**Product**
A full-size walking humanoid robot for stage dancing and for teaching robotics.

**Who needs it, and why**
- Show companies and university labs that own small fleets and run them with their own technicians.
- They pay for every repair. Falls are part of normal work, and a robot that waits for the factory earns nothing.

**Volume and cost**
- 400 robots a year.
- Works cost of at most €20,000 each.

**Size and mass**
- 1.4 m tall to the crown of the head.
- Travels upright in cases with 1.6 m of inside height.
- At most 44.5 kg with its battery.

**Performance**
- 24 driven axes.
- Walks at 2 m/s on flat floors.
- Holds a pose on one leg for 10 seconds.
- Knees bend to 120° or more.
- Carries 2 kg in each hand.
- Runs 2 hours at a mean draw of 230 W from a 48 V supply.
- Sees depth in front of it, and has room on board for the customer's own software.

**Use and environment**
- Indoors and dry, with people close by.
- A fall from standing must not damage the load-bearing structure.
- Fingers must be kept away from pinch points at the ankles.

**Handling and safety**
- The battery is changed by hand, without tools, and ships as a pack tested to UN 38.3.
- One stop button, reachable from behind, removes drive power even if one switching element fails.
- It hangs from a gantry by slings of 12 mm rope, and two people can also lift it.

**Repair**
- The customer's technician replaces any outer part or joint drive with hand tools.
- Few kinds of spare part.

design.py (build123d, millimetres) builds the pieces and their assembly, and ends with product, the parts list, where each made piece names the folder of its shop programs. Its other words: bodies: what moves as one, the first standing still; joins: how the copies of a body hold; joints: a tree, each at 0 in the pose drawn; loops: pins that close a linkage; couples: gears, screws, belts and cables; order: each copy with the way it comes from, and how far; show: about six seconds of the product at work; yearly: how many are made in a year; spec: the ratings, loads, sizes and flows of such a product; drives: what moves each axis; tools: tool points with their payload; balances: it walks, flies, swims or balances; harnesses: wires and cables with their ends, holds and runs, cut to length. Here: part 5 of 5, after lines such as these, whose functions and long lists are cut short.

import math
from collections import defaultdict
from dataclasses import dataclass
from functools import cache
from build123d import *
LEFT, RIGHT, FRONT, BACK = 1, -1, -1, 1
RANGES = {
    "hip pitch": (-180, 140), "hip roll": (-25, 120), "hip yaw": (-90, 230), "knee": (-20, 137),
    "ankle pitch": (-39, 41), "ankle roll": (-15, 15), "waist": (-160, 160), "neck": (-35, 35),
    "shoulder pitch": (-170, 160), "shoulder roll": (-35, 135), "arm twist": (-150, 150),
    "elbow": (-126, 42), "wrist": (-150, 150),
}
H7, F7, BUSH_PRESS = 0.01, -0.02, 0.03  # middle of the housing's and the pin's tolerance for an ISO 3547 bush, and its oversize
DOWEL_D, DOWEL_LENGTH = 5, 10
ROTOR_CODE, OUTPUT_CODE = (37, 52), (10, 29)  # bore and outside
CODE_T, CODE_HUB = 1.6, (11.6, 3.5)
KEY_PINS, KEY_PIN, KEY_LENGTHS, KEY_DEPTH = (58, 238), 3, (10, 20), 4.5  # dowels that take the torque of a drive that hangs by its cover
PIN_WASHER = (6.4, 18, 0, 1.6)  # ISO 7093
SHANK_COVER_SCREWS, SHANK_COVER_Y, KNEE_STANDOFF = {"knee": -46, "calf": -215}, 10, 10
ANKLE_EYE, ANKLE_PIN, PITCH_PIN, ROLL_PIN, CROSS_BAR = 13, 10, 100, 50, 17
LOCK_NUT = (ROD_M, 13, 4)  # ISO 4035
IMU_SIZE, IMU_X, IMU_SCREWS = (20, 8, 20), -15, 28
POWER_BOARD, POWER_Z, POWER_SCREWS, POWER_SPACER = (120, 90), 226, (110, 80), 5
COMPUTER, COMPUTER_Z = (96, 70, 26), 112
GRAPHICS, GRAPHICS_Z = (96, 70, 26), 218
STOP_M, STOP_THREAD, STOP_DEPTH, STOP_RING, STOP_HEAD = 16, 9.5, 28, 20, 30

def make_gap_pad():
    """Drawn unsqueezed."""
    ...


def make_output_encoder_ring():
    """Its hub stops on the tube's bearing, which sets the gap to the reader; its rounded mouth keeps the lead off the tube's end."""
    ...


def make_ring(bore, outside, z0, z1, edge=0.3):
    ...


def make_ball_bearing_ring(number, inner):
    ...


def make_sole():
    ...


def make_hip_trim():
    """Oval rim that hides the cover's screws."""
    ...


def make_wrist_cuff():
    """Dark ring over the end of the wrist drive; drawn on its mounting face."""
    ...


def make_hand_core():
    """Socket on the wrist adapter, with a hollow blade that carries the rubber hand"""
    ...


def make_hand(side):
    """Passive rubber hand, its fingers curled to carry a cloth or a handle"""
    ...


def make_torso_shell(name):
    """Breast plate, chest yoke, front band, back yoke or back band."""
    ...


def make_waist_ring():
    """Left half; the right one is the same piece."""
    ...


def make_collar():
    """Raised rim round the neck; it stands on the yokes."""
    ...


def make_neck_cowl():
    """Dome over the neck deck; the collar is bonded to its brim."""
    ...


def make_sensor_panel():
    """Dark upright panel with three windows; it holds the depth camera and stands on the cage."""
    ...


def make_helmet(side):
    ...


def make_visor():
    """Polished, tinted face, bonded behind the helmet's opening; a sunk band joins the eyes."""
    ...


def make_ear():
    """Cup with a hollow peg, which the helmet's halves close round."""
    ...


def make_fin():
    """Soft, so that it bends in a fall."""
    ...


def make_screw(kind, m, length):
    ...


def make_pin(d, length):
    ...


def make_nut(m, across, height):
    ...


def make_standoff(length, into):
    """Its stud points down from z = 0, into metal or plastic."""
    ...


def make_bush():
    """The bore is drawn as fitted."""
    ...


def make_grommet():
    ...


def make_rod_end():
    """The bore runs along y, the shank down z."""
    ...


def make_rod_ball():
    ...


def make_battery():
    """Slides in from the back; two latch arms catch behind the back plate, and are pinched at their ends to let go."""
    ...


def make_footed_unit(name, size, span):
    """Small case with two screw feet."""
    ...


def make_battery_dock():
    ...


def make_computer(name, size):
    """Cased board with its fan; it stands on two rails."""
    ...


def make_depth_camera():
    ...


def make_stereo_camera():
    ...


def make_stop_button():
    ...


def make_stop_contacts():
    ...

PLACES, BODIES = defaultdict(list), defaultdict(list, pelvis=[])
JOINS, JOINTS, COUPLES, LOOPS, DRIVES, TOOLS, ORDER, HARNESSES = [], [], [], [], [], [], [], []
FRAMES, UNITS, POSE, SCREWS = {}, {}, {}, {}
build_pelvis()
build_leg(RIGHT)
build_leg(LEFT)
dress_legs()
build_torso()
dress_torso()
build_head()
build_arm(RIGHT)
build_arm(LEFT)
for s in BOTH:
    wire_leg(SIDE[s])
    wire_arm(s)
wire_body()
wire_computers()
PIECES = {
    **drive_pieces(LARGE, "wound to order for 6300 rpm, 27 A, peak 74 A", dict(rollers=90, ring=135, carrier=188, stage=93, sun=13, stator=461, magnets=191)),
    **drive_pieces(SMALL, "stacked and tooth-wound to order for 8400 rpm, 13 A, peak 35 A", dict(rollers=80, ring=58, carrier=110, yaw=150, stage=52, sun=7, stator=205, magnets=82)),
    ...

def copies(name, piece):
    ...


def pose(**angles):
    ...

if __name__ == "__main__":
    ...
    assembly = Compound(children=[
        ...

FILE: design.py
        *copies("Wrist cuff", make_wrist_cuff()),  # Wrist cuff
        *copies("Waist ring", make_waist_ring()),  # Waist ring
        *copies("Sensor panel", make_sensor_panel()),  # Sensor panel
        *copies("Helmet front", make_helmet(FRONT)),  # Helmet front
        *copies("Helmet back", make_helmet(BACK)),  # Helmet back
        *copies("Visor", make_visor()),  # Visor
        *copies("Ear", make_ear()),  # Ear
        *copies("Fin", make_fin()),  # Fin
        *copies("Hand core", make_hand_core()),  # Hand core
        *copies("Left hand", make_hand(LEFT)),  # Left hand
        *copies("Right hand", make_hand(RIGHT)),  # Right hand
        *copies("Neck cowl", make_neck_cowl()),  # Neck cowl
        *copies("Collar", make_collar()),  # Collar
        *copies("Breast plate", make_torso_shell("Breast plate")),  # Breast plate
        *copies("Chest yoke", make_torso_shell("Chest yoke")),  # Chest yoke
        *copies("Front band", make_torso_shell("Front band")),  # Front band
        *copies("Back yoke", make_torso_shell("Back yoke")),  # Back yoke
        *copies("Back band", make_torso_shell("Back band")),  # Back band
        *copies("Bearing 6700 outer ring", make_ball_bearing_ring("6700", inner=False)),  # Bearing 6700 outer ring
        *copies("Bearing 6700 inner ring", make_ball_bearing_ring("6700", inner=True)),  # Bearing 6700 inner ring
        *copies("Bearing 6802 outer ring", make_ball_bearing_ring("6802", inner=False)),  # Bearing 6802 outer ring
        *copies("Bearing 6802 inner ring", make_ball_bearing_ring("6802", inner=True)),  # Bearing 6802 inner ring
        *copies("Bearing 6804 outer ring", make_ball_bearing_ring("6804", inner=False)),  # Bearing 6804 outer ring
        *copies("Bearing 6804 inner ring", make_ball_bearing_ring("6804", inner=True)),  # Bearing 6804 inner ring
        *copies("Rotor encoder ring", make_ring(*ROTOR_CODE, 0, CODE_T)),  # Rotor encoder ring
        *copies("Output encoder ring", make_output_encoder_ring()),  # Output encoder ring
        *copies("Gap pad", make_gap_pad()),  # Gap pad
        *copies("Short key pin", make_pin(KEY_PIN, KEY_LENGTHS[0])),  # Short key pin
        *copies("Long key pin", make_pin(KEY_PIN, KEY_LENGTHS[1])),  # Long key pin
        *copies("Dowel", make_pin(DOWEL_D, DOWEL_LENGTH)),  # Dowel
        *copies("Pitch pin", make_pin(ANKLE_PIN + F7, PITCH_PIN)),  # Pitch pin
        *copies("Roll pin", make_pin(ANKLE_PIN + F7, ROLL_PIN)),  # Roll pin
        *copies("Ankle bush", make_bush()),  # Ankle bush
        *copies("Grommet", make_grommet()),  # Grommet
        *copies("Rod end", make_rod_end()),  # Rod end
        *copies("Rod end ball", make_rod_ball()),  # Rod end ball
        *copies("Lock nut", make_nut(*LOCK_NUT)),  # Lock nut
        *copies("Pin washer", make_ring(*PIN_WASHER)),  # Pin washer
        *copies("Knee standoff", make_standoff(KNEE_STANDOFF, "metal")),  # Knee standoff
        *copies("Standoff 15", make_standoff(15, "plastic")),  # Standoff 15
        *copies("Standoff 25", make_standoff(25, "plastic")),  # Standoff 25
        *copies("Standoff 30", make_standoff(30, "plastic")),  # Standoff 30
        *copies("Board spacer", make_ring(3.2, 6, 0, POWER_SPACER, edge=0)),  # Board spacer
        *copies("Battery", make_battery()),  # Battery
        *copies("Battery dock", make_battery_dock()),  # Battery dock
        *copies("Inertial sensor", make_footed_unit("Inertial sensor", IMU_SIZE, IMU_SCREWS)),  # Inertial sensor
        *copies("Computer", make_computer("Computer", COMPUTER)),  # Computer
        *copies("Graphics module", make_computer("Graphics module", GRAPHICS)),  # Graphics module
        *copies("Depth camera", make_depth_camera()),  # Depth camera
        *copies("Stereo camera", make_stereo_camera()),  # Stereo camera
        *copies("Stop button", make_stop_button()),  # Stop button
        *copies("Stop button nut", make_ring(STOP_M, STOP_RING, 0, 4)),  # Stop button nut
        *copies("Stop button contacts", make_stop_contacts()),  # Stop button contacts
        *copies("Sole", make_sole()),  # Sole
        *copies("Hip trim", make_hip_trim()),  # Hip trim
        *copies("Button screw M3x5", make_screw("Button", 3, 5)),  # Button screw M3x5
        *copies("Button screw M3x6", make_screw("Button", 3, 6)),  # Button screw M3x6
        *copies("Button screw M3x8", make_screw("Button", 3, 8)),  # Button screw M3x8
        *copies("Button screw M3x10", make_screw("Button", 3, 10)),  # Button screw M3x10
        *copies("Button screw M4x12", make_screw("Button", 4, 12)),  # Button screw M4x12
        *copies("Button screw M5x12", make_screw("Button", 5, 12)),  # Button screw M5x12
        *copies("Button screw M5x16", make_screw("Button", 5, 16)),  # Button screw M5x16
        *copies("Button screw M5x20", make_screw("Button", 5, 20)),  # Button screw M5x20
        *copies("Button screw M6x12", make_screw("Button", 6, 12)),  # Button screw M6x12
        *copies("Button screw M8x25", make_screw("Button", 8, 25)),  # Button screw M8x25
        *copies("Button screw M8x30", make_screw("Button", 8, 30)),  # Button screw M8x30
        *copies("Cap screw M2x4", make_screw("Cap", 2, 4)),  # Cap screw M2x4
        *copies("Cap screw M3x35", make_screw("Cap", 3, 35)),  # Cap screw M3x35
        *copies("Cap screw M3x40", make_screw("Cap", 3, 40)),  # Cap screw M3x40
        *copies("Cap screw M3x50", make_screw("Cap", 3, 50)),  # Cap screw M3x50
        *copies("Cap screw M3x55", make_screw("Cap", 3, 55)),  # Cap screw M3x55
        *copies("Cap screw M4x12", make_screw("Cap", 4, 12)),  # Cap screw M4x12
        *copies("Cap screw M4x20", make_screw("Cap", 4, 20)),  # Cap screw M4x20
        *copies("Cap screw M4x22", make_screw("Cap", 4, 22)),  # Cap screw M4x22
        *copies("Cap screw M5x20", make_screw("Cap", 5, 20)),  # Cap screw M5x20
        *copies("Set screw M3x3", make_screw("Set", 3, 3)),  # Set screw M3x3
        *copies("Sunk screw M3x10", make_screw("Sunk", 3, 10)),  # Sunk screw M3x10
        *copies("Sunk screw M3x12", make_screw("Sunk", 3, 12)),  # Sunk screw M3x12
        *copies("Sunk screw M4x12", make_screw("Sunk", 4, 12)),  # Sunk screw M4x12
        *copies("Sunk screw M4x14", make_screw("Sunk", 4, 14)),  # Sunk screw M4x14
        *copies("Sunk screw M4x20", make_screw("Sunk", 4, 20)),  # Sunk screw M4x20
        *copies("Sunk screw M4x25", make_screw("Sunk", 4, 25)),  # Sunk screw M4x25
        *copies("Sunk screw M4x35", make_screw("Sunk", 4, 35)),  # Sunk screw M4x35
        *copies("Sunk screw M5x12", make_screw("Sunk", 5, 12)),  # Sunk screw M5x12
        *copies("Sunk screw M5x16", make_screw("Sunk", 5, 16)),  # Sunk screw M5x16
        *copies("Sunk screw M5x20", make_screw("Sunk", 5, 20)),  # Sunk screw M5x20
        *copies("Sunk screw M5x22", make_screw("Sunk", 5, 22)),  # Sunk screw M5x22
        *copies("Tapping screw 2.9x9.5", make_screw("Tapping", 2.9, 9.5)),  # Tapping screw 2.9x9.5
        *copies("Tapping screw 2.9x13", make_screw("Tapping", 2.9, 13)),  # Tapping screw 2.9x13
        *copies("Tapping screw 2.9x25", make_screw("Tapping", 2.9, 25)),  # Tapping screw 2.9x25
    ])

product = {
    "name": "Bipedal humanoid robot",
    "yearly": 400,
    "pieces": {name: piece if "bought" in piece else {"folder": name.lower().replace(" ", "_"), **piece} for name, piece in PIECES.items()},
    "bodies": BODIES,
    "joins": JOINS,
    "joints": JOINTS,
    "loops": LOOPS,
    "couples": COUPLES,
    "drives": DRIVES,
    "tools": TOOLS,
    "balances": True,
    "harnesses": HARNESSES,
    "order": ORDER,
    "show": [
        {"move": pose(left_shoulder_pitch=-10, left_shoulder_roll=70, left_arm_twist=0, left_elbow=-20, left_wrist=90,
                      right_shoulder_roll=70, right_elbow=-20, right_wrist=90), "seconds": 1.2},
        {"move": pose(waist=40, neck=30, left_hip_pitch=-65, left_hip_roll=12, left_hip_yaw=20, left_knee=100, left_ankle_pitch=25, left_ankle_roll=-5,
                      right_shoulder_pitch=-140, right_shoulder_roll=15, right_arm_twist=-40, right_elbow=-60), "seconds": 1.4},
        {"move": {f"left {name}": 0 for name in list(RANGES)[:6]} | pose(waist=0, neck=0, right_shoulder_pitch=-10, right_shoulder_roll=70), "seconds": 1},
        {"move": pose(waist=-40, neck=-30, right_hip_pitch=-65, right_hip_roll=12, right_hip_yaw=20, right_knee=100, right_ankle_pitch=25, right_ankle_roll=5,
                      left_shoulder_pitch=-140, left_shoulder_roll=15, left_arm_twist=-40, left_elbow=-60), "seconds": 1.4},
        {"move": dict.fromkeys(POSE, 0), "seconds": 1.2},
    ],
    "spec": {"grams": 44500, "volts": 48, "watts": 230, "run_hours": 2},
}
